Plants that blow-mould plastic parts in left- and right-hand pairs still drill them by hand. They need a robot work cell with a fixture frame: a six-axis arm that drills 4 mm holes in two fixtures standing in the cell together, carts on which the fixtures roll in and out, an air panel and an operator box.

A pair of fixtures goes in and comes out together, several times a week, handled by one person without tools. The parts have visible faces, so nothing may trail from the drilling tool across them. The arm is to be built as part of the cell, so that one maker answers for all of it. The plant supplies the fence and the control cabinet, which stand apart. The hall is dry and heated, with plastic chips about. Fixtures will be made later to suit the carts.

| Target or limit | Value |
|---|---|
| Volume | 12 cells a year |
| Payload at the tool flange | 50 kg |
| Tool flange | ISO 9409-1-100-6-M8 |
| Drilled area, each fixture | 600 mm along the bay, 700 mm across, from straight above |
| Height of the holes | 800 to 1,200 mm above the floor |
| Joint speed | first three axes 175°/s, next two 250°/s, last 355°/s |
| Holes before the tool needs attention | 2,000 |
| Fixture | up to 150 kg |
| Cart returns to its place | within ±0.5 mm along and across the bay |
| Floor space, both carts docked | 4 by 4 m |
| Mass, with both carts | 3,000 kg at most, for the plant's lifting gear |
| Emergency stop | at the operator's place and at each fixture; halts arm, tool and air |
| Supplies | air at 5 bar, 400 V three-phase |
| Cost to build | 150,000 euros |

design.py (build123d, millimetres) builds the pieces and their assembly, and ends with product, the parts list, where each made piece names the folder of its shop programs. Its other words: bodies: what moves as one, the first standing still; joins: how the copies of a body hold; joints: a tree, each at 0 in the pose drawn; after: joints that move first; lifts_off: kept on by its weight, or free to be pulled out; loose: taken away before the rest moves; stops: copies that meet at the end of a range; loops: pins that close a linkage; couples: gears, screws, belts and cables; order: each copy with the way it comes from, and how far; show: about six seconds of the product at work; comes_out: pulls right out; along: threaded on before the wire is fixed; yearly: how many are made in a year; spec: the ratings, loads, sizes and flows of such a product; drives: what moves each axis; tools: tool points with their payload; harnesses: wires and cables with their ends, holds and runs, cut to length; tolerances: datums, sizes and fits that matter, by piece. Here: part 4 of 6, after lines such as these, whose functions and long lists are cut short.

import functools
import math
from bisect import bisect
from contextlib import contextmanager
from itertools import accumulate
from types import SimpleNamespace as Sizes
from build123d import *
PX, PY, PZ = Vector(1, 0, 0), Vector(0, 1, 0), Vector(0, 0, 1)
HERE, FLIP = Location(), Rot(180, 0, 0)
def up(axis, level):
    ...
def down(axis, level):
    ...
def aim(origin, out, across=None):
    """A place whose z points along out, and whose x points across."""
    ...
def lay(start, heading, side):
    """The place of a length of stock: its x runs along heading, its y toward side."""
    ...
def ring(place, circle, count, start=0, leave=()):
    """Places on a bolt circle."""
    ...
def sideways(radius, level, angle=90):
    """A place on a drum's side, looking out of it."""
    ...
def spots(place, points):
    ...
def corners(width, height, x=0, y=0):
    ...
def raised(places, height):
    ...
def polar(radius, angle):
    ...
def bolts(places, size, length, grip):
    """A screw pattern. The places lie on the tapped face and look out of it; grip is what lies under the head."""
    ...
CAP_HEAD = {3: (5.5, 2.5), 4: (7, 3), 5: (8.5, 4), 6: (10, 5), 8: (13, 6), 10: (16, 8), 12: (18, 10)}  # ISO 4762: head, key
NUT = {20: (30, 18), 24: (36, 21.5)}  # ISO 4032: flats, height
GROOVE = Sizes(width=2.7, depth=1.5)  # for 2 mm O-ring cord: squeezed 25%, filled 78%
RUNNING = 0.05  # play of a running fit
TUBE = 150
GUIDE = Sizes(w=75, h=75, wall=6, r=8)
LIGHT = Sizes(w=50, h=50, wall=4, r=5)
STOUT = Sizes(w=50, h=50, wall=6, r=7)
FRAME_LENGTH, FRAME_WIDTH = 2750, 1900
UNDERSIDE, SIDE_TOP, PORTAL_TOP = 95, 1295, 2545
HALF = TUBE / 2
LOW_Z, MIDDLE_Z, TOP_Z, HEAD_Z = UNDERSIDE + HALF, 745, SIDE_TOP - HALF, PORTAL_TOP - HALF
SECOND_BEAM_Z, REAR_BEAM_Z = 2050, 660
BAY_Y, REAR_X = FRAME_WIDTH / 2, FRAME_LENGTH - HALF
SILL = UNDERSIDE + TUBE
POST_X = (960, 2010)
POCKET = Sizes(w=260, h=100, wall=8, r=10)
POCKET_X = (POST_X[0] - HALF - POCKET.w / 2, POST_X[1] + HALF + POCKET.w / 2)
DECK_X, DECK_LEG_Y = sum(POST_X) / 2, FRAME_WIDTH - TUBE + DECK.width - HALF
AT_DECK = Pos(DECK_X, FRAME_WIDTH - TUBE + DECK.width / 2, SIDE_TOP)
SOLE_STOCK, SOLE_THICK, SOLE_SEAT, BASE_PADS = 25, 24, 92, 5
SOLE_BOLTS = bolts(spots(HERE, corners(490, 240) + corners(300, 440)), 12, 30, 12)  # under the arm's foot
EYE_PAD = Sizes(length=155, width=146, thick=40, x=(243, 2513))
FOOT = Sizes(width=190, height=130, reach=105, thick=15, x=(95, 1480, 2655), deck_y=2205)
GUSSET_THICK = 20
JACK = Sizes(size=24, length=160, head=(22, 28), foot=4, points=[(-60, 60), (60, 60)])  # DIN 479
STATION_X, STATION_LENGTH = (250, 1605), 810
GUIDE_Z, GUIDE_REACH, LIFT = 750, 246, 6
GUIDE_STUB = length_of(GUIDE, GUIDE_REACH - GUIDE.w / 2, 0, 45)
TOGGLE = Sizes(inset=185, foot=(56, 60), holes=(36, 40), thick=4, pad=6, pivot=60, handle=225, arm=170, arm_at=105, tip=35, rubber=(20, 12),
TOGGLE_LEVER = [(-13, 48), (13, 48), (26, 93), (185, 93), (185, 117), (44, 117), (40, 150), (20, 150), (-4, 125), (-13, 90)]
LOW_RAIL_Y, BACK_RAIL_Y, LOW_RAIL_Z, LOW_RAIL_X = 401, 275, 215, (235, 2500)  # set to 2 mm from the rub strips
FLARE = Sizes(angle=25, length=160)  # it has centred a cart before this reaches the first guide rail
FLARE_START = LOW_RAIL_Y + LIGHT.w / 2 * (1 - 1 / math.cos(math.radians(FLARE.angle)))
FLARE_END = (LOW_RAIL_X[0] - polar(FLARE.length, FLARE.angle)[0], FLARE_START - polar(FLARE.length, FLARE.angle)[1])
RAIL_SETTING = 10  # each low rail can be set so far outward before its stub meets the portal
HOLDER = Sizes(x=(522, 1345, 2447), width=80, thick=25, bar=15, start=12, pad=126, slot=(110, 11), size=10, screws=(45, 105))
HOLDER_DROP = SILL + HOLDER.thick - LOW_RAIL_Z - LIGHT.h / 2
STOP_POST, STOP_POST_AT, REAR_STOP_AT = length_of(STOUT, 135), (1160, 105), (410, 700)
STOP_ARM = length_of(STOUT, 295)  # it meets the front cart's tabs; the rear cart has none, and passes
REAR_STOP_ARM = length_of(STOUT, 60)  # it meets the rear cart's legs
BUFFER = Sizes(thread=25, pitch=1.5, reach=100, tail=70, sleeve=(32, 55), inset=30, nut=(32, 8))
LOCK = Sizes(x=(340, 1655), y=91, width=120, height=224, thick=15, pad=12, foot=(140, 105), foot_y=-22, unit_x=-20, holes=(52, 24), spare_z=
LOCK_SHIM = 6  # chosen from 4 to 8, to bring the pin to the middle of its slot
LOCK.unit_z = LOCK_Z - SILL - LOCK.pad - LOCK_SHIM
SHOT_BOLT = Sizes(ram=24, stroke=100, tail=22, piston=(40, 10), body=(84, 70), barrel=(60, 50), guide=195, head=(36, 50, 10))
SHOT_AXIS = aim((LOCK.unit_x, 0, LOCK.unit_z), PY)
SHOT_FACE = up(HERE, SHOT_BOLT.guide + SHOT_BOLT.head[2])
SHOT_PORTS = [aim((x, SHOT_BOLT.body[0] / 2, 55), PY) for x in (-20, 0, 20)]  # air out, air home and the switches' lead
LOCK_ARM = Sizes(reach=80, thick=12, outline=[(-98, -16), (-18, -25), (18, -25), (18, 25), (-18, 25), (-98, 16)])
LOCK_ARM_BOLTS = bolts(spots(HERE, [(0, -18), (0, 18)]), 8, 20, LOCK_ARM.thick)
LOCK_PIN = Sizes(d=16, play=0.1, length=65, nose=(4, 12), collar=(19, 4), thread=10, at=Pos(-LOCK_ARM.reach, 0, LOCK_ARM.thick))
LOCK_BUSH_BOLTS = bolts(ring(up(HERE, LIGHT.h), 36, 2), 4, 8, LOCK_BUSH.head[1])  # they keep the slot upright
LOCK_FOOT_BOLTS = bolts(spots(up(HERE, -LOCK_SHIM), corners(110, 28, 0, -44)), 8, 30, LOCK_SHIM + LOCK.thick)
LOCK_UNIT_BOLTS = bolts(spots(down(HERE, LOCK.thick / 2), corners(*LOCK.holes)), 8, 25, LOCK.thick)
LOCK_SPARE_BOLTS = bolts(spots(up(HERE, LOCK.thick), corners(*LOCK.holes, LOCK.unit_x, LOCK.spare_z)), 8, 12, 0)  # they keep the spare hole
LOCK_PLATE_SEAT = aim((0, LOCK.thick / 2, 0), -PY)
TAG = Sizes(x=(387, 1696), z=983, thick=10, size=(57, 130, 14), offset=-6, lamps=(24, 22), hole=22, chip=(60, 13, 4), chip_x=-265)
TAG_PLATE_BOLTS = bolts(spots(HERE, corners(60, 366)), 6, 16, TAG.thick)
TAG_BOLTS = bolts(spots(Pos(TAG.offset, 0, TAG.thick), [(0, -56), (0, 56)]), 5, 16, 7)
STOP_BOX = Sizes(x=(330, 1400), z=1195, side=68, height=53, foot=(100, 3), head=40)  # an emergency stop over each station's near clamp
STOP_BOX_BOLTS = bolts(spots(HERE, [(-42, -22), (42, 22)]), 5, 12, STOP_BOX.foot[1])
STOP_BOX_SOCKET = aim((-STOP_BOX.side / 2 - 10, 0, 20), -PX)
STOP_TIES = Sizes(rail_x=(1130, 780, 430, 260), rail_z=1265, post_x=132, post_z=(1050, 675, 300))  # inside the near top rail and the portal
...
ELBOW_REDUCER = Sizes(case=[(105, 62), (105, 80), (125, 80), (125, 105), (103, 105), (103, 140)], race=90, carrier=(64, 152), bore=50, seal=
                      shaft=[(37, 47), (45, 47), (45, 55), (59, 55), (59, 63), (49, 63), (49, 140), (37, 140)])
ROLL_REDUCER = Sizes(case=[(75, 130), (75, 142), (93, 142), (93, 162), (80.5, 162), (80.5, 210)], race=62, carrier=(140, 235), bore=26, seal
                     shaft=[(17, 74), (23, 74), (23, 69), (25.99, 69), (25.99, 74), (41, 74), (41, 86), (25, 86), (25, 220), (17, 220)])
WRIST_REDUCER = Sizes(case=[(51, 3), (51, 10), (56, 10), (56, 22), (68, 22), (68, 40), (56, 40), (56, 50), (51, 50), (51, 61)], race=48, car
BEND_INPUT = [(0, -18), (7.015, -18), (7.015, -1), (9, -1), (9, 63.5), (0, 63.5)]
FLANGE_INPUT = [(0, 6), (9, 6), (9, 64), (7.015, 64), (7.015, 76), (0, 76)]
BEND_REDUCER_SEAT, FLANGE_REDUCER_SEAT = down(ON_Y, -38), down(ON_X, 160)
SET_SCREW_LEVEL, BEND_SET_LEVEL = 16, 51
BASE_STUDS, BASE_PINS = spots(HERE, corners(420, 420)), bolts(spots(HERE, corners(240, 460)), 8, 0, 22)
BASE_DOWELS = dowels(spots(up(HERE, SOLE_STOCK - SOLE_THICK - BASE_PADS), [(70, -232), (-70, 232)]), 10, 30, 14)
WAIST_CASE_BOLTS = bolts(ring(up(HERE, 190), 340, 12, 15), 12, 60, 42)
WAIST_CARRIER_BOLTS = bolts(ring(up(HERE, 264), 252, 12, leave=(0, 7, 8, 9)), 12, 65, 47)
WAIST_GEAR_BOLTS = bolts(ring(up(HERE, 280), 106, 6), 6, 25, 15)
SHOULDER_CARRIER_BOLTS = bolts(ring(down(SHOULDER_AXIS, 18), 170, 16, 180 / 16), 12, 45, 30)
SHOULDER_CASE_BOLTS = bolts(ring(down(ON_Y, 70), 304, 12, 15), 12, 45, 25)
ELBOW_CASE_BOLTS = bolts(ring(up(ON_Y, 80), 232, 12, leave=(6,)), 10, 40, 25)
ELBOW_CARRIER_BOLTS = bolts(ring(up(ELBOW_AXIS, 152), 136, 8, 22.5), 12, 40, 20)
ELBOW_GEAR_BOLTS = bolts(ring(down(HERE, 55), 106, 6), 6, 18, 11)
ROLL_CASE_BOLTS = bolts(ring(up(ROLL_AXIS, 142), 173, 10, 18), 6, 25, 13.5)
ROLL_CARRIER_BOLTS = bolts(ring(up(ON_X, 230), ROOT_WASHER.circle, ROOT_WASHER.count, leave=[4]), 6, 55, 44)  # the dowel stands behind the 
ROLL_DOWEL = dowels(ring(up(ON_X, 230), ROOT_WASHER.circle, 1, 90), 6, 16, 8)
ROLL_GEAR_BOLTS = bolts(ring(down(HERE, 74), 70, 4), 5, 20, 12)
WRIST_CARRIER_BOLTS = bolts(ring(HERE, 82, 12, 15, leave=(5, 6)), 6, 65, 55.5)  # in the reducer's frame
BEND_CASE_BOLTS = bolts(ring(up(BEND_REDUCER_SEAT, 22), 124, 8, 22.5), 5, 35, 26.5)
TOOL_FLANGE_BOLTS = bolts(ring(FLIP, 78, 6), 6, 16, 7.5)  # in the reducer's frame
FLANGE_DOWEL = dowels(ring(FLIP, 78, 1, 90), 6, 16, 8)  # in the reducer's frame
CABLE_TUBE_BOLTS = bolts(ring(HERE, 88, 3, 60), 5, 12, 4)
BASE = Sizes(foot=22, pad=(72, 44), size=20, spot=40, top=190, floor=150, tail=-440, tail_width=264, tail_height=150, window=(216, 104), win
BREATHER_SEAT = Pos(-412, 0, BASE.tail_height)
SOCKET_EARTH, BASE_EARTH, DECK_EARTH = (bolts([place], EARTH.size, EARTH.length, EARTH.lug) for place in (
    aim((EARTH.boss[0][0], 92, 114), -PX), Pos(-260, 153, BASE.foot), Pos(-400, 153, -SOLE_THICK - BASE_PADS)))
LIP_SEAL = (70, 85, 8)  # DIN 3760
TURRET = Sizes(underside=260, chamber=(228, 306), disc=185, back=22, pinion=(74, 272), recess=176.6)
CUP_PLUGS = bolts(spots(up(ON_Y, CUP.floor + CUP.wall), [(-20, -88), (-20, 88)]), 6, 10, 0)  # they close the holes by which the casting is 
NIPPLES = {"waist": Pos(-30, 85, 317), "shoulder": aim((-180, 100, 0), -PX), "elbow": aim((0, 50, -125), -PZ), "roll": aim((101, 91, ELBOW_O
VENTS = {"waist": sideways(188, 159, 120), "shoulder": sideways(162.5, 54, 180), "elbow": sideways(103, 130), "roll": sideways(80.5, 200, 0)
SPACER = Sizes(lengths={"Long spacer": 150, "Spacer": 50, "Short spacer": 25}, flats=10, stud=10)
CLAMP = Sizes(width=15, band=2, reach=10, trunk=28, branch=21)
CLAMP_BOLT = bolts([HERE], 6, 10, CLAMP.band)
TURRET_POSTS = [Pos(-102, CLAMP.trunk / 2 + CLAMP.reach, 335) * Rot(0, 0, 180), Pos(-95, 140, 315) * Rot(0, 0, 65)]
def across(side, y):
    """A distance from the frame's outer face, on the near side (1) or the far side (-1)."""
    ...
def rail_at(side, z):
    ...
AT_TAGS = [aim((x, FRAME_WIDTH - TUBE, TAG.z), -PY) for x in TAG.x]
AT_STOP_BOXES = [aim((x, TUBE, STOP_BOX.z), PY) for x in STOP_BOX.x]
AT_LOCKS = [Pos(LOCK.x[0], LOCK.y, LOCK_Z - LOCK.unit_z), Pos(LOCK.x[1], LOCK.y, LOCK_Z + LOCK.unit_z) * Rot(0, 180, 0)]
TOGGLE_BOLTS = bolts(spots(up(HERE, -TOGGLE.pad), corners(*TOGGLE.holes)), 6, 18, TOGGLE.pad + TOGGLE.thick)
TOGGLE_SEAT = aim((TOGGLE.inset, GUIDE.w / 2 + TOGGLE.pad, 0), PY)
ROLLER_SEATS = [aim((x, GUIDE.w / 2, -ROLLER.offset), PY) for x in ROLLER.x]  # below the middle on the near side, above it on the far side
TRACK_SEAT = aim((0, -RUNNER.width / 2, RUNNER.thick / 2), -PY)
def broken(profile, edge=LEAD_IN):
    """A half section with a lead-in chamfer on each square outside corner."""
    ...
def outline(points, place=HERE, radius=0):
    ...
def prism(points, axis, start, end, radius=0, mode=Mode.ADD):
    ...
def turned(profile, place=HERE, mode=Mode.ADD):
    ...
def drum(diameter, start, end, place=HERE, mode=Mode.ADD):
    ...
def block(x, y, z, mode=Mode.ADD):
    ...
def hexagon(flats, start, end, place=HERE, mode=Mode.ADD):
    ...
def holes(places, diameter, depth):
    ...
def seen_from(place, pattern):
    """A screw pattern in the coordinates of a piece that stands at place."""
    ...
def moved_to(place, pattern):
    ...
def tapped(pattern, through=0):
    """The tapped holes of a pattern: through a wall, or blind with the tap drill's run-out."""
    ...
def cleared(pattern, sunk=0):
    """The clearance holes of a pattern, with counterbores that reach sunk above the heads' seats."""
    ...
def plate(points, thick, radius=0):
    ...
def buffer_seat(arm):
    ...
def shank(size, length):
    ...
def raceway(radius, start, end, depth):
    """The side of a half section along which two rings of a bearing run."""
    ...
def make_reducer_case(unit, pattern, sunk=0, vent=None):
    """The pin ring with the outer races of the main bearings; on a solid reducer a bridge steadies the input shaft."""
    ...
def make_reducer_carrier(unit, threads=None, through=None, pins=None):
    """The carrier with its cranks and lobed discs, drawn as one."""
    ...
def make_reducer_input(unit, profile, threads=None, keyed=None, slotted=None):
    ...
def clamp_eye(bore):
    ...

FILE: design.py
def make_toggle_tip():
    """Squeezed against a docked cart, it presses with about 300 N."""
    with BuildPart() as part:
        drum(TOGGLE.rubber[0], TOGGLE.tip - TOGGLE.squeeze, TOGGLE.tip + TOGGLE.rubber[1], Pos(TOGGLE.arm, 0, 0))
        fillet(part.edges().sort_by(Axis.Z)[0], 2)
    return part.part


def make_toggle_grip():
    with BuildPart() as part:
        drum(26, TOGGLE_LEVER[6][1], TOGGLE.handle, Pos(TOGGLE.grip_x, 0, 0))
        fillet(part.edges().sort_by(Axis.Z)[-1], 10)
    return part.part


def shot_bolt(play=0, stroke=0, mode=Mode.ADD):
    """A locator's piston with its square ram, or with play and stroke the room that they run in."""
    s = SHOT_BOLT
    drum(s.piston[0] + play, s.tail, s.tail + s.piston[1] + stroke, mode=mode)
    prism(corners(s.ram + play, s.ram + play), "z", s.tail, s.guide, mode=mode)


def make_locator():
    """The air cylinder that shoots the lock pin into a cart's rear leg."""
    s = SHOT_BOLT
    with BuildPart() as part:
        prism(corners(s.body[0], s.body[0]), "z", LOCK.thick / 2, s.body[1], 6)
        prism(corners(*s.barrel), "z", s.body[1], s.guide, 4)
        shot_bolt(2 * RUNNING, s.stroke, Mode.SUBTRACT)
        holes(SHOT_PORTS[:2], HOSE.d, HOSE.socket)
        tapped(LOCK_UNIT_BOLTS)
    return part.part


def make_locator_detent():
    """It holds the ram at either end when the air is off, and houses the two end switches."""
    with BuildPart() as part:
        prism([(44, 105), (44, SHOT_BOLT.guide), (-30, SHOT_BOLT.guide), (-48, 165), (-48, 105)], "x", -38, 38, 8)
        prism(corners(*SHOT_BOLT.barrel), "z", 0, SHOT_BOLT.guide, 4, Mode.SUBTRACT)
    return part.part


def make_locator_bolt():
    with BuildPart() as part:
        shot_bolt()
        extrude(outline(corners(*SHOT_BOLT.head[:2]), SHOT_FACE, 3), -SHOT_BOLT.head[2])
        tapped(moved_to(SHOT_FACE, LOCK_ARM_BOLTS), through=SHOT_BOLT.head[2])
    return part.part


def make_lock_pin():
    s = LOCK_PIN
    radius = (s.d - s.play) / 2
    with BuildPart() as part:
        turned([(0, s.length), (s.nose[0], s.length), (radius, s.length - s.nose[1]), (radius, 0), *shank(s.thread, LOCK_ARM.thick)])
        hexagon(s.collar[0], 0, s.collar[1])
    return part.part


def make_tag_reader():
    """It reads which cart, and so which fixture, stands in its station."""
    with BuildPart() as part:
        plate(corners(*TAG.size[:2], TAG.offset), TAG.size[2], 4)
        cleared(seen_from(Pos(0, 0, TAG.thick), TAG_BOLTS), sunk=10)
        holes([Pos(TAG.offset, 0, TAG.size[2]) * lamp for lamp in GridLocations(*TAG.lamps, 2, 5).local_locations], 5, 1.5)
    return part.part


def make_stop_box():
    s = STOP_BOX
    with BuildPart() as part:
        plate(corners(s.side, s.side), s.height, 6)
        fillet(part.edges().group_by(Axis.Z)[-1], 3)
        plate(corners(s.foot[0], s.side), s.foot[1], 6)
        drum(16, -12, 0, STOP_BOX_SOCKET)
        cleared(STOP_BOX_BOLTS)
    return part.part


def make_mushroom_head(base=STOP_BOX.height):
    with BuildPart() as part:
        drum(STOP_BOX.head, base + 18, base + 32)
        fillet(part.edges().sort_by(Axis.Z)[-1], 8)
        drum(28, base, base + 18)
    return part.part


def make_station_tag():
    with BuildPart() as part:
        plate(corners(*TAG.chip[:2]), TAG.chip[2], 3)
    return part.part


def make_castor_plate():
    top = CART_BELLY - CASTOR.pad
    with BuildPart() as part:
        prism(corners(*CASTOR.plate), "z", top - CASTOR.thick, top, 8)
        turned([(0, top - 20), *raceway(24, top - 20, top - CASTOR.thick, 2), (0, top - CASTOR.thick)])
        cleared(CASTOR_BOLTS)
    return part.part


def make_castor_fork():
    top, axle, half = CART_BELLY - CASTOR.pad, CASTOR.wheel / 2, CASTOR.width / 2 + 3
    with BuildPart() as part:
        turned([(37, top - 7), (37, top - 22), *[(r, min(z, top - 7)) for r, z in raceway(24 + RUNNING, top - 20, top - CASTOR.thick, 2)]])
        for way in (-1, 1):
            prism([(-34, top - 12), (26, top - 12), (14, top - 50), (14 - CASTOR.trail, axle - 16), (-18 - CASTOR.trail, axle - 8)], "y", way * (half + 1), way * (half + 4), 8)
            hexagon(19, half + 4, half + 12, aim((-CASTOR.trail, 0, axle), PY * way))
        drum(12, -half - 7, half + 14, Pos(-CASTOR.trail, 0, axle) * ON_Y)
    return part.part


def make_castor_wheel():
    r, half = CASTOR.wheel / 2, CASTOR.width / 2
    side = [(6 + RUNNING, half + 3.9), (16, half + 3.9), (18, 10), (40, 10), (44, half), (r - 12, half), (r - 3, half - 6), (r, 6)]
    with BuildPart() as part:
        turned(side + [(radius, -z) for radius, z in side[::-1]])
    return part.part


def make_junction_box():
    width, height, depth = JUNCTION.size
    with BuildPart() as part:
        plate(corners(width - 4, height - 4), depth - 16, 4)
        prism(corners(width, height), "z", depth - 16, depth, 5)
        for place in JUNCTION_BOLTS.places:
            plate(corners(24, 40, place.position.X, 0.96 * place.position.Y), JUNCTION.ear, 4)
        prism(corners(40, 26, 90, depth - 30), "x", 0, width / 2 + 5, 4)
        cleared(JUNCTION_BOLTS)
    return part.part


# ================================================================ Bought: air units, each on its two screws
def air_axis(x, heading=PY):
    return aim((x, 0, AIR.stand), heading)


def air_foot():
    plate(corners(36, 50), AIR.stand - 10, 3)
    tapped(AIR_UNIT_BOLTS)


def air_port(x, heading):
    holes([air_axis(x, heading)], AIR.thread[0], AIR.thread[2] + 3)


def make_service_unit():
    """Filter regulator and fine regulator in one row."""
    left = AIR.elbow_x + AIR.port - AIR.service_x
    with BuildPart() as part:
        for x, width in ((0, 60), (61, 50)):
            prism(corners(width, 52, x), "z", 20, AIR.stand + 27, 5)
        drum(AIR_PIPE, left, DUMP_VALVE.x - DUMP_VALVE.width / 2, air_axis(0, PX))
        turned([(0, -160), (6, -160), (8, -146), (20, -142), (25, -130), (25, 0), (0, 0)], air_axis(0))
        drum(14, -85, 0, air_axis(61))
        air_foot()
        air_port(left, -PX)
    return part.part


def make_dump_valve():
    """The last of the row. Without its 24 V it shuts off the supply and vents the whole cell through its silencer."""
    s, right = DUMP_VALVE, AIR.line_x - AIR.port - AIR.service_x
    with BuildPart() as part:
        prism(corners(s.width, 52, s.x), "z", s.back, AIR.stand + 27, 5)
        drum(AIR_PIPE, s.x, right, air_axis(0, PX))
        drum(12, -60, 0, air_axis(s.x))
        air_port(right, PX)
    return part.part


def make_port_flange(x):
    s = PORT_FLANGE
    with BuildPart() as part:
        prism(corners(s.side, s.side, 0, AIR.stand), "x", x, x + s.thick, 6)
        for place in spots(air_axis(x + s.thick, PX), corners(s.side - 14, s.side - 14)):
            drum(CAP_HEAD[4][0], 0, 3, place)
            hexagon(CAP_HEAD[4][1], 1, 3, place, Mode.SUBTRACT)
        drum(AIR_PIPE, x, x + s.thick, air_axis(0, PX), Mode.SUBTRACT)
    return part.part


def make_service_knob():
    with BuildPart() as part:
        turned([(0, 26), (27, 26), (27, 55), (22, 58), (27, 62), (25, 112), (20, 118), (0, 118)], air_axis(0))
        holes(ring(up(air_axis(0), 120), 58, 8), 12, 52)
    return part.part


def make_gauge():
    with BuildPart() as part:
        turned(broken([(0, 0), (8, 0), (8, 8), (26, 8), (26, 32), (0, 32)], 2), Pos(0, 0, AIR.stand + 27))
    return part.part


def make_silencer():
    with BuildPart() as part:
        turned(broken([(0, -108), (13, -108), (13, -60), (0, -60)], 3), air_axis(DUMP_VALVE.x))
    return part.part


def make_valve_silencer():
    with BuildPart() as part:
        turned(broken([(0, -52), (11, -52), (11, -31), (0, -31)], 2), air_axis(VALVE.exhaust_x))
    return part.part


def make_bonnet(x=0):
    with BuildPart() as part:
        turned([(0, 26), (24, 26), (22, 52), (13, 58), (13, 86), (10, 90), (0, 90)], air_axis(x))
    return part.part


def make_valve_unit():
    """A regulator with a 5/3 solenoid valve on its outlet. With both coils off, its springs centre it and it vents both sides of its cylinder."""
    right = AIR.line_x - AIR.port - AIR.valve_x
    with BuildPart() as part:
        prism(corners(VALVE.regulator, VALVE.regulator), "z", 20, AIR.stand + 26, 5)
        prism(corners(70, 62, -68), "z", 24, AIR.stand + 22, 4)
        drum(AIR_PIPE, -40, right, air_axis(0, PX))
        drum(13, -92, 0, air_axis(4))
        drum(20, 0, 40, air_axis(VALVE.exhaust_x))
        for x, z in VALVE.screws:
            drum(CAP_HEAD[5][0], 0, 36, aim((x, 0, z), PY))
            hexagon(CAP_HEAD[5][1], 33, 36, aim((x, 0, z), PY), Mode.SUBTRACT)
        air_foot()
        air_port(right, PX)
        holes(WORK_PORTS, HOSE.d, HOSE.socket)
    return part.part


def make_solenoid():
    """A valve's two pilot coils, one above the other."""
    with BuildPart() as part:
        prism([(-186, -2), (-125, -2), (-125, -24), (-103, -24), (-103, 38), (-186, 38)], "z", AIR.stand - VALVE.coils / 2, AIR.stand + VALVE.coils / 2, 5)
        prism(corners(130, 2, -190, COIL_Y), "z", AIR.stand, AIR.stand + VALVE.coils, mode=Mode.SUBTRACT)
    return part.part


LOCKOUT_AXIS = Pos(0, 0, LOCKOUT.rise) * air_axis(0)
LOCKOUT_OUTLET = down(LOCKOUT_AXIS, -LOCKOUT.length / 2)


def make_lockout_valve():
    level = AIR.stand + LOCKOUT.rise
    with BuildPart() as part:
        prism(corners(44, LOCKOUT.length), "z", level - 25, level + 25, 8)
        drum(40, level, level + 50, Pos(0, 15, 0))
        holes([LOCKOUT_OUTLET], AIR.thread[0], AIR.thread[2] + 3)
    return part.part


def make_lockout_stand():
    with BuildPart() as part:
        plate(corners(64, 90, 0, 5), AIR.stand + LOCKOUT.rise - 25, 3)
        block((-29, 29), (-50, 60), (14, AIR.stand + LOCKOUT.rise - 28), Mode.SUBTRACT)
        tapped(AIR_UNIT_BOLTS)
    return part.part


def make_lockout_knob():
    with BuildPart() as part:
        turned([(0, 0), (9, 0), (9, 14), (23, 18), (23, 30), (15, 38), (0, 40)], Pos(0, 15, AIR.stand + LOCKOUT.rise + 50))
    return part.part


def make_inlet_pipe():
    start = LOCKOUT.length / 2
    with BuildPart() as part:
        drum(22, start, 236, LOCKOUT_AXIS)
        hexagon(28, start, 95, LOCKOUT_AXIS)
        drum(18, 0, 62, up(LOCKOUT_AXIS, 80) * ON_X)
        drum(14, start, 236, LOCKOUT_AXIS, Mode.SUBTRACT)
    return part.part


def make_lockout_tag():
    level = AIR.stand + LOCKOUT.rise
    with BuildPart() as part:
        drum(3, -112, -LOCKOUT.length / 2, Pos(0, 0, 20) * LOCKOUT_AXIS)
        prism(corners(52, 56, 22, -136), "z", level + 17, level + 23, 3)
    return part.part


def make_fitting(*ways):
    """A push-in elbow or tee: its thread points along -z, its tube sockets along the ways given."""
    with BuildPart() as part:
        turned([(0, AIR.port + 13), (12, AIR.port + 13), (12, 0), *shank(AIR.thread[0], AIR.thread[2])])
        hexagon(25, 0, 9)
        for way in ways:
            drum(27, -13, AIR.port, aim((0, 0, AIR.port), PX * way))
    return part.part


def make_bulkhead(reach):
    """A push-in elbow whose threaded stem passes the air through the panel, to a G3/8 port behind it."""
    with BuildPart() as part:
        drum(BULKHEAD.stem, -BULKHEAD.length, AIR.stand)
        hexagon(BULKHEAD.flats, 0, BULKHEAD.nut)
        drum(30, -16, reach + 16, air_axis(0, PX))
        drum(27, 0, AIR.port, air_axis(reach))
        holes([down(HERE, -BULKHEAD.length)], AIR.thread[0], AIR.thread[2] + 3)
    return part.part


def make_bulkhead_nut():
    with BuildPart() as part:
        hexagon(BULKHEAD.flats, 0, BULKHEAD.nut)
        drum(BULKHEAD.stem, 0, BULKHEAD.nut, mode=Mode.SUBTRACT)
    return part.part


def make_port_plug():
    with BuildPart() as part:
        turned([(0, 3), (11, 3), (11, 0), *shank(AIR.thread[0], AIR.thread[2])])
        hexagon(8, -3, 3, mode=Mode.SUBTRACT)
    return part.part


def make_stem_plug():
    with BuildPart() as part:
        turned([(0, 12), (4, 12), (4, 0), *shank(HOSE.d, HOSE.socket)])
    return part.part


CLIP_EYE = Pos(0, 0, CLIP.height) * ON_Y


def make_cable_clip():
    with BuildPart() as part:
        plate(corners(CLIP.foot, CLIP.foot), CLIP.thick, 2)
        drum(CLIP.bore + 3, -CLIP.width / 2, CLIP.width / 2, CLIP_EYE)
        drum(CLIP.bore + 0.1, -CLIP.width, CLIP.width, CLIP_EYE, Mode.SUBTRACT)
    return part.part


# ================================================================ Bought: operator box
SCREEN_FACE = BOX.thick - STANDOFF[1]


def screen_pane(mode=Mode.ADD):
    front = SCREEN_FACE + SCREEN.recess
    prism(corners(SCREEN.width + 2 * SCREEN.rebate, SCREEN.height + 2 * SCREEN.rebate, 0, SCREEN.y), "z", front, front + SCREEN.glass, 2, mode)


def make_screen():
    with BuildPart() as part:
        prism(corners(SCREEN.width + 2 * SCREEN.rim, SCREEN.height + 2 * SCREEN.rim, 0, SCREEN.y), "z", SCREEN_FACE, SCREEN_FACE + SCREEN.depth, 6)
        plate(corners(SCREEN.width + 72, 240, 0, SCREEN.y), SCREEN.ear, 4)
        prism(corners(SCREEN.width, SCREEN.height, 0, SCREEN.y), "z", SCREEN_FACE, SCREEN_FACE + SCREEN.recess, 2, Mode.SUBTRACT)
        screen_pane(Mode.SUBTRACT)
        for mouth in SCREEN_SOCKETS:
            drum(18, -8, 0, mouth)
        cleared(seen_from(DOOR_BACK, SCREEN_BOLTS))
    return part.part


def make_screen_glass():
    with BuildPart() as part:
        screen_pane()
    return part.part


def make_button_body():
    with BuildPart() as part:
        plate(corners(50, 58, 0, 5), 2, 3)
        drum(30, 0, 8)
        drum(22, -BUTTON.depth, 0)
    return part.part


def make_button_cap():
    with BuildPart() as part:
        drum(26, 8, 15)
        fillet(part.edges().sort_by(Axis.Z)[-1], 2)
    return part.part


def make_button_nut():
    with BuildPart() as part:
        hexagon(27, -BOX.thick - 4, -BOX.thick)
        drum(22, -10, 0, mode=Mode.SUBTRACT)
    return part.part


def make_side_socket():
    """A snap-in recess with the socket for the cable to the cell's cabinet."""
    s = SIDE_WINDOW
    with BuildPart() as part:
        plate(corners(s.width + 6, s.height + 6), 1.5, 4)
        prism(corners(s.width, s.height), "z", -s.deep - 3, 0, 3)
        prism(corners(s.width - 5, s.height - 5), "z", -s.deep, 2, 2, Mode.SUBTRACT)
        drum(23, -s.deep - 12, -s.deep + 8)
        for way in (-1, 1):
            prism([(way * (s.width / 2 - 1), -BOX.thick - 0.1), (way * (s.width / 2 + 0.5), -BOX.thick - 0.1), (way * (s.width / 2 - 1), -12)], "y", -8, 8)
    return part.part


def make_safety_sender():
    with BuildPart() as part:
        plate(corners(*SENDER.size[:2]), SENDER.size[2], 8)
        fillet(part.edges().group_by(Axis.Z)[-1], 4)
        drum(22, -SENDER.stem, 0)
    return part.part


# ================================================================ Bought: the reducers, part by part
CARRIER_THREADS = {"Waist": WAIST_CARRIER_BOLTS, "Shoulder": seen_from(SHOULDER_AXIS, SHOULDER_CARRIER_BOLTS), "Elbow": seen_from(ELBOW_AXIS, ELBOW_CARRIER_BOLTS),
                   "Roll": seen_from(ON_X, ROLL_CARRIER_BOLTS), "Flange": TOOL_FLANGE_BOLTS}


def make_waist_case():
    return make_reducer_case(WAIST_REDUCER, WAIST_CASE_BOLTS, sunk=20)


def make_waist_carrier():
    return make_reducer_carrier(WAIST_REDUCER, CARRIER_THREADS["Waist"])


def make_waist_input():
    return make_reducer_input(WAIST_REDUCER, WAIST_REDUCER.shaft, WAIST_GEAR_BOLTS)


def make_shoulder_case():
    return make_reducer_case(SHOULDER_REDUCER, seen_from(ON_Y, SHOULDER_CASE_BOLTS), vent=VENTS["shoulder"])


def make_shoulder_carrier():
    return make_reducer_carrier(SHOULDER_REDUCER, CARRIER_THREADS["Shoulder"])


def make_shoulder_input():
    return make_reducer_input(SHOULDER_REDUCER, SHOULDER_REDUCER.shaft, slotted=(SHOULDER_REDUCER.shaft[0][1], SHOULDER_REDUCER.shaft[-1][1]))


def make_elbow_ring():
    return make_reducer_case(ELBOW_REDUCER, seen_from(ON_Y, ELBOW_CASE_BOLTS), vent=VENTS["elbow"])


def make_elbow_carrier():
    return make_reducer_carrier(ELBOW_REDUCER, CARRIER_THREADS["Elbow"])


def make_elbow_input():
    return make_reducer_input(ELBOW_REDUCER, ELBOW_REDUCER.shaft, ELBOW_GEAR_BOLTS)


def make_roll_case():
    return make_reducer_case(ROLL_REDUCER, seen_from(ROLL_AXIS, ROLL_CASE_BOLTS), sunk=10, vent=VENTS["roll"])


def make_roll_carrier():
    return make_reducer_carrier(ROLL_REDUCER, CARRIER_THREADS["Roll"], pins=seen_from(ON_X, ROLL_DOWEL))


def make_roll_input():
    return make_reducer_input(ROLL_REDUCER, ROLL_REDUCER.shaft, ROLL_GEAR_BOLTS)


def make_wrist_case():
    return make_reducer_case(WRIST_REDUCER, seen_from(BEND_REDUCER_SEAT, BEND_CASE_BOLTS))


def make_bend_carrier():
    return make_reducer_carrier(WRIST_REDUCER, through=WRIST_CARRIER_BOLTS)


def make_flange_carrier():
    return make_reducer_carrier(WRIST_REDUCER, CARRIER_THREADS["Flange"], pins=FLANGE_DOWEL)


def make_bend_input():
    return make_reducer_input(WRIST_REDUCER, BEND_INPUT, keyed=(BEND_INPUT[1][1] + 1, BEND_INPUT[2][1] - 1))


def make_flange_input():
    return make_reducer_input(WRIST_REDUCER, FLANGE_INPUT, keyed=(FLANGE_INPUT[3][1] + 1, FLANGE_INPUT[4][1] - 1))


# ================================================================ Where each copy stands, what holds it, and the order of assembly
class Plan:
    """Collects the copies of each piece with their places, bodies, joins and assembly steps."""

    def __init__(self):
        self.places, self.bodies, self.joins, self.order = {}, {"frame": []}, [], []
        self.on("frame")

    def on(self, body, frame=HERE):
        """What follows belongs to this body, and is placed in this frame."""
        self.body, self.frame = body, frame

    def copy(self, piece, place=HERE, body=None, **joins):
        self.places.setdefault(piece, []).append(self.frame * place)
        name = f"{piece}-{len(self.places[piece])}"
        self.bodies.setdefault(body or self.body, []).append(name)
        self.joins += [[name, other, how] for how, others in joins.items() for other in ([others] if isinstance(others, str) else others)]
        return name

    def step(self, names, way, travel=250):
        self.order.append({"put": names, "from": heading(self.frame, way), "travel": travel})
        return names

    def put(self, piece, place, way, travel=250, body=None, **joins):
        return self.step([self.copy(piece, place, body, **joins)], way, travel)[0]

    def fit(self, piece, places, travel=60, body=None, **joins):
        """Small parts that go in along their own axis."""
        return self.step([self.copy(piece, place, body, **joins) for place in places], Plane(places[0]).z_dir * math.copysign(1, travel), abs(travel))

    def unit(self, pieces, place, way, travel=250):
        """The parts of one bought unit."""
        return self.step([self.copy(piece, place) for piece in pieces], way, travel)

    def screw(self, pattern, place=HERE, kind="Cap screw", body=None, singly=False, washer=None, room=40):
        heads = raised([place * p for p in pattern.places], pattern.grip)
        if washer:
            self.fit(washer, heads, 30, body)
            heads = raised(heads, WASHERS[washer].thick)
        for lot in [[head] for head in heads] if singly else [heads]:
            self.fit(f"{kind} M{pattern.size}x{pattern.length}", lot, pattern.length + room, body)

    def pin(self, pins, held, place=HERE, body=None):
        self.fit(f"Dowel {pins.size}x{pins.length}", raised([place * p for p in pins.places], pins.grip - pins.length), body=body, press=held)

    @contextmanager
    def aside(self, name, way, travel=250):
        """A group that is built on the bench and then put in as one."""
        outer, self.order, way = self.order, [], heading(self.frame, way)
        yield
        self.order = outer + [{"group": name, "steps": self.order}, {"put": ["@" + name], "from": way, "travel": travel}]


def point(frame, *local):
    return [round(v, 3) for v in (frame * Pos(*local)).position]


def heading(frame, way):
    return [round(v, 6) for v in (frame * Pos(way)).position - frame.position]


plan = Plan()
SIDES = (1, -1)
side_frames, ties, box_ties, stop_seats = {}, {}, {}, []


def weld_tie_bridge(name, place, held, piece="Tie bridge", among=ties):
    """A bridge on the face that place looks out of; a bundle is tied along its x."""
    bridge = plan.put(piece, place * aim((0, TIE_BRIDGE.thick[piece] / 2, 0), -PY), Plane(place).z_dir, 40, weld=held)
    among[name] = bridge, plan.frame * up(place, TIE_BRIDGE.height)


def weld_stop(piece, arm, foot, along, level, side, held):
    """A capped post that stands on held, with an arm that reaches into the bay."""
    post = plan.put("Stop post", lay(foot, along, PY), along, 40, weld=held)
    plan.put("Post cap", aim(foot + along * STOP_POST.length, along), along, 40, weld=post)
    place = lay(foot + along * level + PY * side * STOUT.w / 2, PY * side, -PX)
    bar = plan.put(piece, place, PY * side, 60, weld=post)
    stop_seats.append((bar, aim((place * buffer_seat(arm)).position, -PX, -PY), side))
    x, y, z = foot + along * level - PZ * STOUT.w / 2
    under, way, member = ((x, across(side, BACK_RAIL_Y), z), PY, bar) if along == PZ else ((x, y, z), PX, post)
    weld_tie_bridge(f"tie {len(stop_seats)}", aim(under, -PZ, way), member)


def weld_side_frame(side):
    y, out, near = across(side, HALF), -PY * side, side == 1
    portal = plan.put("Box post" if near else "Portal post", lay((HALF, y, UNDERSIDE), PZ, out), out)
    bottom = plan.put("Bottom rail", rail_at(side, LOW_Z), out, weld=portal)
    plan.put("Rail cap", aim((FRAME_LENGTH, y, LOW_Z), PX), PX, weld=bottom)
    rear = plan.put("Rear post", lay((REAR_X, y, SILL), PZ, PX), out, weld=bottom)
    posts = [plan.put("Lower post", lay((x, y, SILL), PZ, PX), out, weld=bottom) for x in POST_X]
    for x in POCKET_X:
        pocket = plan.put("Fork pocket", lay((x, y - HALF, SILL + POCKET.h / 2), PY, PX), out, weld=bottom)
        posts.append(plan.put("Pocket box", lay((x, y, SILL + POCKET.h), PZ, PX), out, weld=pocket))
    middle = plan.put("Middle rail" if near else "Far middle rail", rail_at(side, MIDDLE_Z), out, weld=[portal, rear, *posts])
    posts = [] if near else [plan.put("Upper post", lay((x, y, MIDDLE_Z + HALF), PZ, PX), out, weld=middle) for x in POST_X]
    top = plan.put("Top rail" if near else "Far top rail", rail_at(side, TOP_Z), out, weld=[portal, rear, *posts])
    for x in EYE_PAD.x:
        plan.put("Eye pad", Pos(x, y, SIDE_TOP), PZ, weld=top)
    for x in STATION_X:
        front = plan.put("Clamp stub", clamp_stub_at(x, side), -out, weld=middle)
        back = plan.put("Guide stub", lay((x + STATION_LENGTH - GUIDE.w / 2, across(side, TUBE), GUIDE_Z), -out, PX), -out, weld=middle)
        with plan.aside(f"guide rail {side} {x}", -out):
            rail = plan.put("Guide rail", guide_rail_at(x, side), -out, weld=[front, back])
            for place, way in zip(ROLLER_SEATS, (-PX, PX)):
                plan.put("Roller pad", guide_rail_at(x, side) * down(place, -GUIDE.wall), way, 120, weld=rail)
    for place, held in zip(AT_LOCKS, (bottom, middle) if near else ()):
        plan.put("Lock pad", up(place, -LOCK.pad - LOCK_SHIM), out, weld=held)
    for x in HOLDER.x:
        plan.put("Holder pad", holder_at(x, side), out, weld=bottom)
    weld_stop("Stop arm", STOP_ARM, Vector(STOP_POST_AT[0], across(side, STOP_POST_AT[1]), SILL), PZ, BUMPER_Z - SILL, side, bottom)
    for k, x in enumerate(HOSE_TIES_X):
        weld_tie_bridge(f"{'near' if near else 'far'} {k}", aim((x, y, UNDERSIDE), -PZ), bottom)
    for k, (lock, tag) in enumerate(zip(AT_LOCKS, AT_TAGS), 1):
        if near:
            weld_tie_bridge(f"lock {k}", aim(((lock * SHOT_AXIS).position.X, TUBE, LOW_Z), PY, PZ), bottom)
        else:
            weld_tie_bridge(f"reader {k}", aim((tag.position.X + TAG.offset, FRAME_WIDTH, MIDDLE_Z), PY, PZ), middle)
    if near:
        for k, x in enumerate(STOP_TIES.rail_x):
            weld_tie_bridge(f"rail {k}", aim((x, TUBE, STOP_TIES.rail_z), PY), top)
        for k, z in enumerate(STOP_TIES.post_z):
            weld_tie_bridge(f"post {k}", aim((STOP_TIES.post_x, TUBE, z), PY, PZ), portal)
    side_frames[side] = Sizes(portal=portal, bottom=bottom, rear=rear, top=top)


def clamp_stub_at(x, side):
    return lay((x + GUIDE.w / 2, across(side, TUBE), GUIDE_Z), PY * side, -PX)


def guide_rail_at(x, side):
    return lay((x + GUIDE.w / 2, across(side, TUBE + GUIDE_STUB.length), GUIDE_Z), PX, PY * side)


def holder_at(x, side):
    return Pos(x, across(side, 0), SILL) * Rot(0, 0, 90 - 90 * side)

def build_frame():
    for side in SIDES:
        with plan.aside(f"side frame {side}", -PY * side):
            weld_side_frame(side)
        if side == 1:
            near = side_frames[1]
            beams = [plan.put("Cross beam", lay((x, TUBE, z), PY, PZ), PY, weld=held)
                     for x, z, held in ((HALF, SECOND_BEAM_Z, near.portal), (REAR_X, REAR_BEAM_Z, near.rear), (REAR_X, LOW_Z, near.bottom))]
    far = side_frames[-1]
    plan.joins += [[beam, held, "weld"] for beam, held in zip(beams, (far.portal, far.rear, far.bottom))]
    plan.put("Head beam", lay((HALF, HALF, HEAD_Z), PY, PZ), PZ, weld=[near.portal, far.portal])
    for side in SIDES:
        foot = Vector(FRAME_LENGTH - TUBE, across(side, REAR_STOP_AT[0]), REAR_STOP_AT[1])
        weld_stop("Rear stop arm", REAR_STOP_ARM, foot, -PX, foot.X - CART.x[1] - CART.length / 2 - BUFFER.reach - STOUT.w / 2, side, beams[1])
    for k, y in enumerate(HOSE_TIES_Y):
        weld_tie_bridge(f"rear {k}", aim((REAR_X, y, UNDERSIDE), -PZ, PY), beams[2])
    arms = [[plan.put("Deck arm", lay((x, FRAME_WIDTH, z), PY, PZ), PY, weld=rail) for z, rail in ((LOW_Z, far.bottom), (TOP_Z, far.top))] for x in POST_X]
    legs = [plan.put("Deck leg", lay((x, DECK_LEG_Y, UNDERSIDE), PZ, PX), PY, weld=pair) for x, pair in zip(POST_X, arms)]
    beams = [plan.put("Deck beam", lay((POST_X[0] + HALF, DECK_LEG_Y, z), PX, PZ), PY, weld=legs) for z in (LOW_Z, TOP_Z)]
    plan.put("Deck plate", AT_DECK, PZ, weld=[far.top, arms[0][1], arms[1][1], beams[1]])
    feet = [(Pos(x, 0, UNDERSIDE) * Rot(0, 0, 180), held) for x, held in zip(FOOT.x, (near.portal, near.bottom, near.bottom))]
    feet += [(Pos(x, FRAME_WIDTH, UNDERSIDE), held) for x, held in zip(FOOT.x[::2], (far.portal, far.bottom))]
    feet += [(Pos(x - way * HALF, FOOT.deck_y, UNDERSIDE) * Rot(0, 0, 90 * way), pair[0]) for x, way, pair in zip(POST_X, SIDES, arms)]
    for place, held in feet:
        plan.on("frame", place)
        back = plan.put("Foot back", aim((0, 0, FOOT.height / 2), PY), PY, weld=held)
        ledge = plan.put("Foot ledge", Pos(0, 0, -FOOT.thick), PY, weld=back)
        plan.put("Foot gusset", aim((-GUSSET_THICK / 2, FOOT.thick, 0), PX), PY, weld=[back, ledge])
    for place, _ in feet:
        plan.on("frame", place)
        with plan.aside(f"jack {len(plan.order)}", PZ):
            plan.fit("Jack stud", spots(Pos(0, 0, JACK.foot + JACK.length - UNDERSIDE), JACK.points))
            plan.fit("Nut M24", spots(HERE, JACK.points), -150)
        plan.fit("Nut M24", spots(Pos(0, 0, -FOOT.thick - NUT[JACK.size][1]), JACK.points), -150)
        plan.put("Floor pad", Pos(0, JACK.points[0][1], -UNDERSIDE), -PZ)
    plan.on("frame")
    plan.fit("Eye bolt", [Pos(x, across(side, HALF), SIDE_TOP + EYE_PAD.thick) for side in SIDES for x in EYE_PAD.x])


wheels, toggles, shot_bolts = [], [], []


def fit_stations():
    for side in SIDES:
        plan.on("frame")
        inward = PY * side
        flare = Vector(*polar(1, side * FLARE.angle), 0)
        with plan.aside(f"low rail {side}", inward, 450):
            rail = plan.put("Low rail", lay((LOW_RAIL_X[0], across(side, LOW_RAIL_Y), LOW_RAIL_Z), PX, PY), PZ)
            lead = plan.put("Lead rail", lay((LOW_RAIL_X[0], across(side, FLARE_START), LOW_RAIL_Z), -flare, PZ.cross(flare) * side), PZ, weld=rail)
            plan.put("Lead stub", lay((FLARE_END[0], across(side, TUBE + RAIL_SETTING), LOW_RAIL_Z), inward, -PX), PZ, weld=lead)
            back = plan.put("Low rail", lay((LOW_RAIL_X[0], across(side, BACK_RAIL_Y), LOW_RAIL_Z), PX, PY), PZ)
            for x in HOLDER.x:
                drops = [plan.put("Holder block", holder_at(x, side) * aim((0, y - GUSSET_THICK / 2, HOLDER.thick - HOLDER_DROP / 2), PY), PZ, weld=held)
                         for y, held in ((LOW_RAIL_Y, rail), (BACK_RAIL_Y, back))]
                plan.put("Holder bar", up(holder_at(x, side), HOLDER.thick), PZ, weld=drops)
        plan.screw(bolts([holder_at(x, side) * Pos(0, y, HOLDER.thick) for x in HOLDER.x for y in HOLDER.screws], HOLDER.size, 35, HOLDER.bar), kind="Button screw")
        for x in STATION_X:
            for place in ROLLER_SEATS:
                wheels.append((f"roller {len(wheels) + 1}", "frame", guide_rail_at(x, side) * place))
                plan.on("frame", wheels[-1][2])
                stud, roller = ("Track stud", "Track roller") if side == 1 else ("Roller stud", "Roller")
                plan.step([plan.copy(stud), plan.copy(roller, body=wheels[-1][0])], PZ, 40)
            toggles.append((f"clamp {len(toggles) + 1}", clamp_stub_at(x, side) * TOGGLE_SEAT))
    for arm, place, _ in stop_seats:  # each stop is set to its cart between two nuts
        plan.on("frame", place)
        with plan.aside(f"buffer of {arm}", PZ, 100):
            plan.put("Stop buffer", HERE, PZ)
            plan.fit("Buffer nut", [HERE], -100)
        plan.fit("Buffer nut", [down(HERE, -STOUT.w)], 30)
    for place in AT_LOCKS:
        name, axis = f"bolt {len(shot_bolts) + 1}", aim((place * SHOT_AXIS).position, PY)
        shot_bolts.append((name, axis))
        plan.on("frame", place)
        plan.put("Lock shim", up(HERE, -LOCK_SHIM), -PY)
        with plan.aside(f"lock bracket of {name}", -PY):
            foot = plan.put("Lock foot", HERE, PZ)
            plan.put("Lock plate", LOCK_PLATE_SEAT, PZ, weld=foot)
            plan.screw(LOCK_SPARE_BOLTS, LOCK_PLATE_SEAT, "Button screw")
        plan.screw(LOCK_FOOT_BOLTS)
        plan.on("frame", axis)
        with plan.aside(f"locator of {name}", PZ):
            plan.step([plan.copy("Locator"), plan.copy("Locator detent", axis.inverse() * place * SHOT_AXIS), plan.copy("Locator bolt", body=name)], PZ)
            plan.put("Lock arm", SHOT_FACE, PZ, body=name)
            plan.screw(LOCK_ARM_BOLTS, SHOT_FACE, "Button screw", name)
            plan.fit("Lock pin", [SHOT_FACE * LOCK_PIN.at], body=name)
        plan.screw(LOCK_UNIT_BOLTS, kind="Button screw")  # tightened with the pin in its cart's bush
    for place in AT_TAGS:
        plan.on("frame", place)
        plan.put("Tag plate", HERE, PZ, 100)
        plan.screw(TAG_PLATE_BOLTS, kind="Button screw")
        plan.put("Tag reader", Pos(0, 0, TAG.thick), PZ, 100)
        plan.screw(TAG_BOLTS)
    for place in AT_STOP_BOXES:
        plan.on("frame", place)
        plan.unit(["Stop box", "Mushroom head"], HERE, PZ, 100)
        plan.screw(STOP_BOX_BOLTS)


def fit_toggles():
    for name, place in toggles:
        plan.on("frame", place)
        plan.put("Toggle pad", up(HERE, -TOGGLE.pad), PZ, 40)
        plan.step([plan.copy("Toggle base"), *(plan.copy(f"Toggle {piece}", body=name) for piece in ("lever", "grip", "tip"))], PZ, 60)
        plan.screw(TOGGLE_BOLTS, singly=True)


def cart_ring(z, side_piece, held=()):
    sides = [plan.put(side_piece, lay((-CART_X, way * CART_Y, z), PX, PY * way), PZ, weld=held[2 * k:2 * k + 2]) for k, way in enumerate((-1, 1))]
    ends = [plan.put("Cart end", lay((way * CART_X, -CART_Y, z), PY, PX * way), PZ, weld=sides) for way in (-1, 1)]
    return sides, ends


def build_cart(name, x, lift, front):
    frame = Pos(x, BAY_Y, lift)
    plan.on(name, frame)
    with plan.aside(name, -PX, FRAME_LENGTH):
        sills, ends = cart_ring(CART.low, "Cart sill")
        feet = [(i, j) for j in (-1, 1) for i in (-1, 1)]
        stands = [lay((i * CART_X, j * CART_Y, CART.low + LIGHT.h / 2), PZ, PX) for i, j in feet]
        legs = [plan.put("Cart leg" if k else "Lock leg", place, PZ, weld=sills[k // 2]) for k, place in enumerate(stands)]
        plan.put("Cart cross", lay((CART_X, -CART_CROSS.length / 2, BUMPER_Z), PY, PX), PX, weld=legs[1::2])
        for j, leg in zip((-1, 1), legs[1::2] if front else ()):
            plan.put("Cart tab", aim((CART_X + 5, j * (CART.width + CART_TAB.length) / 2, BUMPER_Z), PX), PX, weld=leg)
        rails, tops = cart_ring(CART.top, "Cart side", legs)
        for j in (-1, 1):
            plan.put("Clamp pad", aim((-CART.length / 2, j * (CART.width - CLAMP_PAD.width) / 2, CART_DECK - CLAMP_PAD.height / 2), -PX), -PX, weld=tops[0])
        if front:
            run, rise = polar(1, BRACE_ANGLE)
            plan.put("Cart brace", lay((-run * CART_BRACE.length / 2, -CART_Y, CART.low + LIGHT.h / 2), Vector(run, 0, rise), Vector(-rise, 0, run)), -PY, weld=[sills[0], rails[0]])
        crosses = [plan.put("Cart cross", lay((at, -CART_CROSS.length / 2, CART.top), PY, PX), PZ, weld=rails) for at in CART_CROSS_X]
        plan.put("Near runner", Pos(0, -RUNNER.y, CART_DECK), PZ, weld=rails[0])
        runner = plan.put("Far runner", Pos(0, RUNNER.y, CART_DECK), PZ, weld=rails[1])
        for i, j in feet:
            plan.put("Castor pad", Pos(i * CASTOR.x, j * CASTOR.y, CART_BELLY - CASTOR.pad), -PZ, 50, weld=[sills[j > 0], ends[i > 0]])
        arms = [plan.put("Handle arm", lay((-CART.length / 2, j * HANDLE.y, CART.top), -PX, PY * j), -PX, weld=tops[0]) for j in (-1, 1)]
        plan.put("Handle cross", lay((HANDLE.x, -HANDLE.y, CART.top), PY, -PX), -PX, weld=arms)
        face = CART_CROSS_X[0] - LIGHT.w / 2
        stubs = [plan.put("Cart stub", lay((face, y, CART.top), -PX, PY), PZ, weld=crosses[0]) for y in JUNCTION.stubs]
        wall = aim((face - CART_STUB.length, JUNCTION.y, JUNCTION.z), -PX, -PY)
        plan.put("Junction plate", wall, PZ, 400, weld=stubs)
        posts = [plan.put("Handle post", lay((HANDLE.x, j * HANDLE.y, CART_DECK), PZ, PX), PZ, weld=arm) for j, arm in zip((-1, 1), arms)]
        plan.put("Handle bar", aim((HANDLE.x, -HANDLE_BAR.length / 2, HANDLE.z), PY), -PX, weld=posts)
        for j, post, arm in zip((-1, 1), posts, arms):
            plan.put("Post cap", Pos(HANDLE.x, j * HANDLE.y, HANDLE.top), PZ, weld=post)
            plan.put("Handle gusset", aim((HANDLE.x + LIGHT.w / 2, j * HANDLE.y + JUNCTION.thick / 2, CART_DECK), -PY), PZ, weld=[post, arm])
            if front:
                plan.put("Fixture pad", Pos(FIXTURE_PAD.x, j * FIXTURE_PAD.y, CART_DECK), PZ, weld=[*crosses, tops[1]])
        plan.screw(RUNNER_BOLTS, Pos(0, RUNNER.y, CART_DECK), "Button screw")
        plan.fit("Lock bush", [stands[0] * LOCK_BUSH_SEAT * FLIP])
        plan.screw(LOCK_BUSH_BOLTS, stands[0] * LOCK_BUSH_SEAT * FLIP)
        plan.put("Station tag", aim((TAG.chip_x, RUNNER.y + RUNNER.width / 2, CART_DECK + RUNNER.thick / 2), PY), PY, 30, glue=runner)
        track = Pos(0, -RUNNER.y, CART_DECK) * TRACK_SEAT
        strip = plan.put("Track strip", track, -PY)
        plan.screw(TRACK_BOLTS, track, "Button screw")
        plan.put("Wear strip", Pos(0, TRACK.cap[0] / 2 - RUNNER.y - RUNNER.width / 2 - TRACK.thick, CART_DECK + RUNNER.thick), PZ, glue=strip)
        for j in (-1, 1):
            side = aim((0, j * CART.width / 2, CART.low), PY * j)
            plan.put("Rub strip", side, PY * j)
            plan.fit("Wide washer", [side * place for place in RUB_WASHERS])
            plan.screw(RUB_BOLTS, side, "Button screw")
        plan.put("Junction box", up(wall, JUNCTION.thick), PZ, 400)
        plan.screw(JUNCTION_BOLTS, up(wall, JUNCTION.thick), "Button screw")
        for i, j in feet:
            place, swivel = Pos(i * CASTOR.x, j * CASTOR.y, 0), f"castor {len(plan.places.get('Castor fork', [])) + 1}"
            axle = place * Pos(-CASTOR.trail, 0, CASTOR.wheel / 2) * ON_Y
            wheels.extend([(swivel, name, frame * place), (swivel + " wheel", swivel, frame * axle)])
            plan.step([plan.copy("Castor plate", place), plan.copy("Castor fork", place, swivel), plan.copy("Castor wheel", axle, swivel + " wheel")], -PZ, 60)
            plan.screw(CASTOR_BOLTS, place, "Button screw")


def hang_air_panel():
    plan.on("frame")
    brackets = [plan.put("Panel bracket", Pos(0, 0, z) * AT_BRACKET, PY, weld=side_frames[-1].portal) for z in PANEL_BRACKET.z]
    plan.on("frame", AT_PANEL)
    back = plan.put("Panel frame", Pos(0, 0, -PANEL.back), PZ, weld=brackets)
    weld_tie_bridge("panel", down(Pos(PANEL.width - 150, PANEL.rim / 2), -PANEL.back), back)
    with plan.aside("air panel", PZ):
        panel = plan.put("Air panel", HERE, PZ)
        plan.fit("Panel grommet", spots(HERE, GROMMET_POINTS), -30)
        units = [["Service unit", "Dump valve", "Service flange", "Service knob", "Gauge", "Silencer", "Service bonnet"], ["Lockout stand", "Lockout valve", "Lockout knob", "Inlet pipe", "Lockout tag"],
                 *[["Valve unit", "Bonnet", "Solenoid", "Valve flange", "Valve silencer"]] * len(AIR.valves)]
        for pieces, at in zip(units, AIR_UNITS):
            plan.unit(pieces, Pos(*at, PANEL.thick), PZ)
            plan.screw(AIR_UNIT_BOLTS, Pos(*at, PANEL.thick), "Button screw")
        level = PANEL.thick + AIR.stand
        plan.fit("Air elbow", [aim((AIR.elbow_x + AIR.port, AIR.top, level), -PX, -PY)], 30)
        plan.fit("Air elbow", [aim((AIR.line_x - AIR.port, AIR.top, level), PX, -PY)], 30)
        plan.fit("Air elbow", [Pos(*AIR.lockout, PANEL.thick) * spun(LOCKOUT_OUTLET, -90)], 30)
        for piece, at in zip(("Inlet bulkhead", "Outlet bulkhead"), BULKHEAD.points):
            plan.put(piece, Pos(*at, PANEL.thick), PZ)
        plan.fit("Bulkhead nut", [down(Pos(*at), 0) for at in BULKHEAD.points])
        for piece, at in zip(("Air elbow", "Port plug"), BULKHEAD.points):
            plan.fit(piece, [aim((*at, PANEL.thick - BULKHEAD.length), -PZ, PY)], 30)
        plan.fit("Cable clip", [place for lane in CLIP_SEATS for place in lane], 30, glue=panel)
        plan.fit("Stem plug", [Pos(*AIR_UNITS[-1], PANEL.thick) * port for port in WORK_PORTS], press=f"Valve unit-{len(AIR.valves)}")
        plan.fit("Air tee", [aim((AIR.line_x - AIR.port, y, level), PX) for y in AIR.valves], 30)
    plan.screw(PANEL_BOLTS, kind="Button screw")


def hang_operator_box():
    plan.on("frame", AT_BOX)
    with plan.aside("operator box", PX, 300):
        wrap = plan.put("Box wrap", HERE, PZ)
        plan.put("Box stiffener", STIFFENER.at, PX, 50, weld=wrap)
        ends = [plan.put("Box end", aim((0, way * (BOX.height - BOX.thick) / 2 - BOX.thick / 2, 0), PY), PY * way, weld=wrap) for way in (-1, 1)]
        weld_tie_bridge("back", BOX_TIES["back"], wrap, "Box tie", box_ties)
        with plan.aside("box mouth", PZ):
            rim = plan.put("Box rim", up(HERE, BOX_RIM.front - BOX_RIM.thick), PZ, weld=[wrap, *ends])
            for way in (-1, 1):
                plan.put("Box collar", aim((0, way * COLLAR.height / 2, BOX_RIM.front + COLLAR.depth / 2), -PY * way), PZ, weld=rim)
            plan.put("Door lug", up(STAY_PINS[1], -DOOR_LUG.thick), -PZ, 40, weld=rim)
        plan.step([plan.copy("Door lug", up(pin, -DOOR_LUG.thick), weld=rim) for pin in HINGE_PINS + LATCH_PINS], PZ, 40)
        plan.on("frame", Pos(BOX.x + LIGHT.w / 2, SHELF.y, BOX.z - LIGHT.h / 2))
        sides = [plan.put("Shelf side", lay((0, way * SHELF_END.length / 2, 0), PX, PY * way), -PZ, weld=[wrap, ends[0]]) for way in (-1, 1)]
        for x, way in ((0, -1), (SHELF_SIDE.length, 1)):
            plan.put("Shelf end", lay((x, -SHELF_END.length / 2, 0), PY, PX * way), -PZ, weld=sides)
        plan.on("frame", AT_BOX)
        plan.put("Side socket", SIDE_SOCKET_SEAT, PX, snap=wrap)
        plan.fit("Safety sender", [SENDER.at])
        plan.fit("Button nut", [SENDER.at], -60)
    plan.screw(BOX_BOLTS)
    plan.fit("Hinge washer", HINGE_PINS[1:], 30)
    plan.on("door", AT_BOX)
    with plan.aside("door", PZ):
        door = plan.put("Box door", HERE, PZ)
        plan.put("Door lug", up(STAY_PINS[0], -DOOR_LUG.thick), -PZ, 40, weld=door)
        for name in ("hinge", "door"):
            weld_tie_bridge(name, BOX_TIES[name], door, "Box tie", box_ties)
        plan.put("Door gasket", up(HERE, DOOR_INSIDE - DOOR_GASKET.thick), -PZ, 40, glue=door)
        plan.put("Door stay", aim(up(STAY_PINS[0], DOOR_PLAY).position, PY, STAY_WAY), -PZ, 40, "door stay")
        plan.fit("Shoulder screw", STAY_PINS[:1], 30)
        plan.fit("Standoff", raised(SCREEN_BOLTS.places + spots(BUTTON_BOARD.at, BUTTON_BOARD.holes), -STANDOFF[1]), -30, press=door)
        plan.unit(["Screen", "Screen glass"], DOOR_BACK, -PZ)
        plan.screw(SCREEN_BOLTS)
        for at, colour in zip(BUTTON.points, BUTTON_COLOURS):
            plan.unit([f"{colour} button", f"{colour} cap"], Pos(*at, DOOR.depth), PZ, 80)
        plan.fit("Button nut", spots(Pos(0, 0, DOOR.depth), BUTTON.points), -60)
        plan.put("Button board", BUTTON_BOARD.at, -PZ)
        plan.screw(bolts(spots(BUTTON_BOARD.at, BUTTON_BOARD.holes), 3, 6, BOARD_THICK))
    plan.on("frame", AT_BOX)
    for pin in (*HINGE_PINS, STAY_PINS[1]):  # the door is swung open for the stay's screw and the wiring
        plan.fit("Shoulder screw", [pin], 30)
    for k, pin in enumerate(LATCH_PINS, 1):
        plan.fit("Shoulder screw", [pin], 30, f"door screw {k}")


def spun(place, angle):
    return place * Rot(0, 0, angle)


def facing(mesh, pinion):
    """The turn at which a pinion has a tooth in the gap of its wheel."""
    return mesh + 180 + 180 / pinion.count


def fit_bearing(number, place, inner, outer, travel, shaft, **outer_joins):
    """A bearing whose rings turn with the bodies inner and outer; the inner ring sits tight on shaft."""
    rings = [plan.copy(f"Inner ring {number}", place, inner, press=shaft), plan.copy(f"Outer ring {number}", place, outer, **outer_joins)]
    return plan.step(rings, Plane(place).z_dir * math.copysign(1, travel), abs(travel))


def bolt_forearm(pattern, piece, washer, **more):
    """A washer's halves slide in from the flange's rim, and the screws go through them."""
    first = up(pattern.places[0], pattern.grip) * Pos(-washer.circle / 2, 0) * Rot(0, 0, -180 / washer.count)
    for half in (first, spun(first, 180)):
        plan.put(piece, half, Plane(half).y_dir, 200)
    plan.screw(bolts(pattern.places, pattern.size, pattern.length, pattern.grip + washer.thick), **more)


def fit_o_rings(unit, place, body, travels):
    radius, *levels = unit.seal
    for level, travel in zip(levels, travels):
        plan.fit(f"O ring {round(2 * (radius - GROOVE.depth))}", [up(place, level)], travel, body)


def fit_face_ring(bore, face, place=HERE, body=None):
    """An O-ring in a groove or step of a face."""
    plan.fit(f"O ring {round(bore)}", [place * up(face, -GROOVE.depth / 2)], 30, body)


def fit_cross_pin(place, level, body, shaft, hub):
    plan.fit("Cross pin", [place * Pos(-10, 0, level) * ON_X], 30, body, press=[shaft, hub])


def fit_motor(kind, motor, body, seat_at, sockets, pinion=None, turn=0):
    """A motor with its pinion keyed on; sockets is the angle at which its sockets stand."""
    out = -Plane(seat_at).z_dir
    fit_face_ring(motor.pilot, seat_at * FLIP)
    with plan.aside(body, out, 300):
        plan.step([plan.copy(f"{kind} motor", spun(seat_at, sockets)), plan.copy(f"{kind} encoder", spun(seat_at, sockets)), plan.copy(f"{kind} rotor", spun(seat_at, turn), body)], out)
        if pinion:
            plan.put(pinion, spun(seat_at, turn), -out, 80, body)
            plan.fit("Set screw M6x8", [spun(seat_at, turn) * sideways(motor.shaft[0] / 2 + 8, SET_SCREW_LEVEL)], 30, body)
    plan.screw(motor_bolts(motor, seat_at), singly=True)


holds, earth_screws = [], []


def fit_earth(pattern):
    """A screw of its own for one earth lug, on bare metal."""
    plan.screw(pattern)
    earth_screws.append(plan.order[-1]["put"][0])


def fit_clamp(bore, place, spacer="Spacer"):
    if spacer:
        plan.fit(spacer, [place], 80)
        place = up(place, SPACER.lengths[spacer])
    holds.append((plan.fit(f"Cable clamp {bore}", [place])[0], plan.frame * place * clamp_eye(bore)))
    plan.screw(CLAMP_BOLT, place, "Button screw")


def build_waist():
    plan.on("frame", AT_SOLE)
    sole = plan.put("Sole plate", HERE, PZ)
    plan.screw(SOLE_BOLTS)
    plan.on("frame", AT_BASE)
    plan.pin(BASE_DOWELS, sole)
    plan.put("Base gasket", up(HERE, SOLE_STOCK - SOLE_THICK - BASE_PADS), PZ, glue=sole)
    plan.put("Base", HERE, PZ)
    plan.fit("Base stud", raised(BASE_STUDS, BASE.stud - SOLE_THICK - BASE_PADS + 1), 200)
    plan.fit("Nut M20", raised(BASE_STUDS, BASE.spot), 150)
    plan.fit("Breather", [BREATHER_SEAT])
    plan.fit("Grease vent", [VENTS["waist"]])
    fit_earth(BASE_EARTH)
    fit_earth(DECK_EARTH)
    fit_face_ring(LIP_SEAL[0], up(HERE, BASE.floor))
    plan.put("Cable tube", up(HERE, BASE.floor), PZ)
    plan.screw(CABLE_TUBE_BOLTS, up(HERE, BASE.floor))
    drive = spun(HERE, POSE["waist"] + WAIST_MESH)
    with plan.aside("waist reducer", PZ):
        plan.step([plan.copy("Waist case"), plan.copy("Waist carrier", spun(HERE, POSE["waist"]), "turret"), plan.copy("Waist input", drive, "waist input")], PZ)
        fit_o_rings(WAIST_REDUCER, HERE, "frame", [-40])
        fit_face_ring(*WAIST_REDUCER.ring, HERE, "turret")
        plan.put("Waist gear", drive, PZ, 60, "waist input")
        plan.screw(WAIST_GEAR_BOLTS, drive, body="waist input")
    plan.screw(WAIST_CASE_BOLTS)
    plan.on("turret", AT_TURRET)
    with plan.aside("turret", PZ):
        turret = plan.put("Turret", HERE, PZ)
        plan.fit("Lip seal", [down(HERE, TURRET.chamber[1] + LIP_SEAL[2])], 80, press=turret)
    plan.screw(WAIST_CARRIER_BOLTS)
    plan.fit("Grease nipple", [NIPPLES["waist"]])
    for place, spacer in zip(TURRET_POSTS, ("Long spacer", "Spacer")):  # the first stands high, so that the trunk has more of the axis to twist on
        fit_clamp(CLAMP.trunk, place, spacer)
    fit_motor("Big", BIG_MOTOR, "waist motor", WAIST_MOTOR_SEAT, 180, "Waist pinion", facing(-WAIST_MESH, WAIST_PINION_TEETH))


def build_shoulder():
    plan.on("upper arm", AT_UPPER)
    axis = AT_UPPER.inverse() * AT_TURRET * SHOULDER_AXIS
    with plan.aside("upper arm", PY):
        plan.put("Upper arm", HERE, PY)
        plan.fit("Grease nipple", [NIPPLES["shoulder"]])
        plan.screw(CUP_PLUGS, kind="Button screw")
        with plan.aside("shoulder reducer", -PY):
            plan.step([plan.copy("Shoulder case", ON_Y), plan.copy("Shoulder carrier", axis, "turret"), plan.copy("Shoulder input", axis, "shoulder motor")], -PY)
            fit_o_rings(SHOULDER_REDUCER, ON_Y, "upper arm", [80])
            fit_face_ring(*SHOULDER_REDUCER.ring, ON_Y, "turret")
        plan.screw(SHOULDER_CASE_BOLTS)
        plan.fit("Grease vent", [ON_Y * VENTS["shoulder"]])
    plan.on("turret", AT_TURRET)
    plan.screw(SHOULDER_CARRIER_BOLTS)
    fit_motor("Big", BIG_MOTOR, "shoulder motor", SHOULDER_MOTOR_SEAT, 180)
